Hello,

We build plasma etch chambers for 300 mm wafers and need a replaceable grounding ring to lie round the upper electrode. It returns RF current to the lid and shields the metal behind it from ions. We expect to use about 600 a year.

The ring sits on a flat backing plate in a round aluminium recess, 400.6 mm in diameter with a 0.2 mm corner radius. Inside it is the aluminium electrode rim, 354 mm in diameter with one flat 168 mm from the axis. These sizes are at 20 °C. Our clamp holds the ring against an RF gasket and accepts a height of 4.5 to 7 mm, new or worn.

The gap to the electrode must stay between 0.5 and 4 mm from 20 to 250 °C, wherever the ring shifts in the recess. Our technician squares it to the flat before clamping, but it must be impossible to fit it more than 5° out. A hot ring must not jam in a cold recess.

Resistance from plasma face to seat must be below 10 milliohms. The ring takes up to 300 W of heat, and its face may run no more than 5 K above its seat. Chamber power reaches 6 kW, and the edges must not arc.

It will see vacuum down to 0.00001 mbar, fluorine, chlorine, bromine and oxygen plasmas, and acid cleaning. Metallic impurities must stay below 10 ppm. It must remain usable after losing 1 mm to wear, last at least twice as long as our present silicon ring, and survive being lifted by hand at two opposite points.

# The design

**What the ring has to carry**

There is little mechanical load here. The ring lies wholly inside the vacuum, so no pressure acts across it, and the customer's clamp holds it down. The hard requirements are a low resistance through the thickness, very little metal in the plasma, slow wear, and a gap that stays within limits while the aluminium round the ring grows.

**Choosing what faces the plasma**

An aluminium ring would grow with its recess and stay better centred. But ions would sputter aluminium into the chamber, and the ring is there to prevent exactly that. Silicon is the present answer, and its life is the complaint. Graphite with a hard coat conducts well, but the customer wants 1 mm of usable wear, and a thin coat would be gone long before that.

Dense silicon carbide resists the plasma and the acids, but the grade matters. With about 196 cm² of flat plasma face and 0.6 cm of thickness, 10 milliohms allows a resistivity of 0.010 x 196 / 0.6 = 3.3 ohm cm. A sintered grade of 1,000 ohm cm would give 3 ohms, and its sintering aids bring impurities too.

I choose solid silicon carbide grown by chemical vapour deposition (CVD) and doped with nitrogen. The order limits are 0.5 to 0.9 ohm cm, at least 99.9995% purity and at least 3.15 g/cm³. At the upper resistivity limit the ring has 0.9 x 0.6 / 196 = 2.8 milliohms, even if I count only the smaller plasma face. I set 5 milliohms as the acceptance limit from face to seat.

**One ring or several segments**

Segments would need smaller deposition tooling. They would also put joints in the face where plasma could reach the backing plate, and each segment would need its own location. One closed ring centres on its outer wall and has no joints. The clamp is already there, so I leave out screw holes, which would add edges and expose fasteners.

**A carbide ring between two aluminium parts**

Over 230 K, aluminium grows by 23.6 millionths per K and this carbide by about 4.0. The recess goes from 400.6 to 402.77 mm, while a 400 mm ring reaches only 400.37 mm.

The outside diameter is set by the opposite case, a hot ring in a cold recess. I make it 400 mm with a tolerance of ±0.1 mm. The largest ring reaches 400.47 mm hot and still enters 400.6 mm. A nominal 400.3 mm could reach 400.77 mm and jam.

The price is float. With everything at 250 °C, the ring can move 1.2 mm off centre, or 1.25 mm at its smallest. A ring still cold between hot aluminium parts can move 1.44 mm. The bore has to allow for that. I set 3.2 mm all round the cold electrode, which gives a 360.4 mm bore, and hold it to ±0.1 mm at the cost of finer grinding. Hot, the electrode rim is 355.92 mm and the bore 360.73 mm, so 2.4 mm remains on each side. Taking off the float and 0.05 mm for the bore tolerance leaves 1.1 mm at the tightest place. On the opposite side, with the bore at its largest, the gap opens to about 3.7 mm, and at the flat to 3.8 mm.

That nearly fills the customer's window of 0.5 to 4 mm. With 3 mm of cold gap and a bore held only to ±0.5 mm, a cold ring between hot aluminium parts would come within 0.35 mm of the electrode; with 3.5 mm the open side would pass 4 mm.

**Following the electrode's flat**

A plain round bore would be simpler to grind, but at the middle of the electrode's flat it would leave 180.2 - 168 = 12.2 mm of backing plate exposed. I therefore give the bore a matching flat, 171.2 mm from the axis and held to ±0.1 mm, which keeps the same 3.2 mm gap. Its straight part is about 110 mm long.

The flat also keys the ring. Cold and centred, the ring can turn 3.6° before the corner of the electrode's flat touches it. With the cold float and tolerances against me, this becomes 4.2°. It is a coarse key, good for limiting the angle but not for setting the gap.

**Thickness and edges**

I choose 6 mm. After 1 mm of wear, 5 mm remains, safely above the clamp's lower limit of 4.5 mm. A 5.5 mm ring would wear right down to that limit, and 7 mm would start at the upper one and take longer to grow.

On the plasma side, a 2.5 mm x 45° bevel runs unbroken along bore and flat, and the outer edge has a 1.5 mm radius. Both remove the square edges where the field concentrates and wear starts. Below the outer radius, 4.2 mm of straight wall remains for centring. Both seat edges have 0.3 mm x 45° chamfers, which resist chipping; the outer one also clears the recess's 0.2 mm corner radius.

**Growing and grinding it**

Deposition is slow, so at 600 a year the blank should be a ring. I specify a grown ring of 402 mm outside, 358 mm inside and 8 mm thick, with its flat already at 170 mm. That is about 216 cm³ for a finished 142 cm³, a yield of 66%. A solid disc of the same outside size and thickness would be 1,015 cm³, a yield of 14%.

The grown ring is the only bought item. Its resistivity is measured on every piece; purity and density are measured on a coupon from each furnace run.

Diamond pins then cut the contour, wet, with the ring fully supported. The ends of the flat have 6 mm radii so that a 10 mm diameter pin can pass round them without dwelling in a corner. Both faces are ground, and the outer wall is ground in the same holding as the plasma face. The seat is lapped last, because contact there adds directly to the ring's own resistance. I ask for faces flat and parallel within 0.05 mm and a seat roughness of Ra 0.4 µm. Plain faces without pockets suit both grinding and lapping, and leave nothing to trap gas or acid. Cleaning and a vacuum bake finish the job.

**Fitting**

The ring itself needs no assembly. In the chamber, the technician renews the gasket, lowers the ring with its flat toward the electrode's flat, evens the gap there and tightens the clamp crosswise in stages. A continuity check to ground follows before pump-down.

**Check against the request**

- **Recess and clamp:** met. The hot ring is at most 400.47 mm in a 400.6 mm recess. Height is 6 mm new and 5 mm worn.
- **Electrode gap:** met by calculation for a new ring square to the flat, with recess and electrode equally warm; otherwise to be tested. With all parts at one temperature, it is 1.1 to 3.8 mm. A ring still cold between aluminium parts at 250 °C keeps 180.2 - 177.96 - 1.44 - 0.05 = 0.75 mm, or 0.7 mm at the ends of the flat, and its widest gap is also about 3.8 mm. An electrode more than about 40 K cooler than the recess could open the gap past 4 mm, so the real temperature difference between them must be measured. Wear opens the gap too: 0.2 mm lost from the wall of the bore or its flat takes 3.8 mm to the limit of 4 mm. How much that wall loses while the plasma face loses 1 mm must be measured as well. One degree of turn takes about 1 mm from the gap at one end of the flat and adds as much at the other, so even with all parts at 250 °C, 0.2° can use up the margin. The clamp must hold the angle that the technician sets.
- **Angle of fitting:** met, 4.2° at most when cold. Nothing stops the ring from going in upside down, so the technician must check that the bevel faces the plasma.
- **Resistance:** met by calculation at 2.8 milliohms; each ring is tested to 5. The gasket contact is extra.
- **Heat:** met. 300 W x 0.006 m / (240 W/m K x 0.0196 m²) = 0.4 K. Half that conductivity would still give under 1 K.
- **Lifting:** met. The mass is 142 cm³ x 3.21 g/cm³ = 455 g, or 4.5 N. Held at two opposite points, the bending moment is 4.5 x 190 / 2π = 136 N mm. The narrow section's modulus is about 110 mm³ after the edge cuts, giving 1.2 MPa against a strength of some 415 MPa. A knock on an edge is the real danger.
- **Impurities:** 5 ppm in total by the order limit, to be confirmed on each run's coupon.
- **Vacuum and chemicals:** bare, dense carbide without blind holes suits them; outgassing and etch behaviour are to be tested.
- **Arcing at 6 kW:** to be tested.
- **Life:** to be tested. I expect three to five times that of silicon.

The main weakness is the hot float of 1.25 mm. It follows from putting carbide in an aluminium recess, and a tighter cold fit could remove only a little of it.

design.py (build123d, millimetres) builds the pieces and their assembly, and ends with product, the parts list, where each made piece names the folder of its shop programs. Its other words: bodies: what moves as one, the first standing still; order: each copy with the way it comes from, and how far; part_of: the larger machine; yearly: how many are made in a year; spec: the ratings, loads, sizes and flows of such a product.

FILE: design.py
from build123d import *


OUTSIDE_D = 400  # centres the ring in the chamber's recess
BORE_D = 360.4  # clears the electrode's rim
THICKNESS = 6  # from the seat face up to the plasma face
FLAT_AT = 171.2  # from the axis to the flat that keys the ring against turning
CORNER_R = 6  # at both ends of the flat, for a diamond pin of 10
BEVEL = 2.5  # x 45 degrees, along bore and flat on the plasma side
RIM_R = 1.5  # outer edge on the plasma side, against arcing
EDGE_BREAK = 0.3  # x 45 degrees on both edges of the plain seat face
FLAT_TURN = -15.5

# The chamber's aluminium parts, cold. At 250 C the ring floats 1.2 in the recess, and even then stays 1.1 off the electrode.
RECESS_D = 400.6
ELECTRODE_D = 354  # bore and flat stay 3.2 clear of it, cold and centred
ELECTRODE_FLAT_AT = 168

# The SiC is ordered and accepted to these: a sintered grade neither grounds nor stays clean in the plasma.
GRADE = "solid CVD SiC, nitrogen doped"
GRADE_LIMITS = {"resistivity_ohm_cm": [0.5, 0.9], "purity_percent_min": 99.9995, "density_g_cm3_min": 3.15}
MILLIOHMS_MAX = 5  # from plasma face to seat face


def make_grounding_ring():
    """One solid ring of conductive CVD SiC: seat face at z = 0, flat toward +Y."""
    with BuildPart() as ring:
        with BuildSketch():
            Circle(OUTSIDE_D / 2)
        extrude(amount=THICKNESS)

        # Bore with its flat
        with BuildSketch() as bore:
            Circle(BORE_D / 2)
            split(bisect_by=Plane.XZ.offset(-FLAT_AT))
            fillet(bore.vertices().group_by(Axis.Y)[-1], CORNER_R)
        extrude(amount=THICKNESS, mode=Mode.SUBTRACT)

        # Plasma side: bevel inside, round outside
        chamfer(ring.faces().sort_by(Axis.Z)[-1].inner_wires()[0].edges(), BEVEL)
        fillet(ring.faces().sort_by(Axis.Z)[-1].outer_wire().edges(), RIM_R)

        # Seat side
        chamfer(ring.faces().sort_by(Axis.Z)[0].edges(), EDGE_BREAK)
    return ring.part


if __name__ == "__main__":
    assembly = Compound(children=[
        Rot(0, 0, FLAT_TURN) * make_grounding_ring(),  # Grounding ring-1
    ])

product = {
    "name": "SiC upper electrode grounding ring",
    "yearly": 600,
    "part_of": "plasma etch chamber",
    "pieces": {
        # The shop lists all dense SiC under one name, so the CVD grade stands beside it
        "Grounding ring": {"folder": "grounding_ring", "material": "ceramic SiC", "grade": GRADE, "finish": "#4b4c51 ceramic"},
    },
    "bodies": {"ring": ["Grounding ring-1"]},
    "order": [{"put": ["Grounding ring-1"]}],
    "spec": {
        "size": [OUTSIDE_D, OUTSIDE_D, THICKNESS],
        "grams": 455,  # at the 3.21 g/cm3 of CVD SiC
        **GRADE_LIMITS,
        "milliohms_max": MILLIOHMS_MAX,
        "mates": [
            ["Grounding ring-1", "backing plate seat", [0, 0, 0], [0, 0, -1]],
            ["Grounding ring-1", f"centring recess {RECESS_D}", [0, 0, 0], [0, 0, -1]],
            ["Grounding ring-1", f"keyed electrode rim {ELECTRODE_D}, flat at {ELECTRODE_FLAT_AT}", [0, 0, 0], [0, 0, -1]],
        ],
        "vacuum": ["Grounding ring-1"],
        "wetted": ["Grounding ring-1"],
        "meets": ["CF4 plasma", "SF6 plasma", "O2 plasma", "Cl2", "HBr", "HF"],
        "mbar": 1e-5,
        "bake_c": 250,
        "range_c": [20, 250],
        "watts": 300,  # heat from the plasma, led away through the seat face
        "wafer": 300,  # the chamber's wafer size, which the ring never touches
    },
}
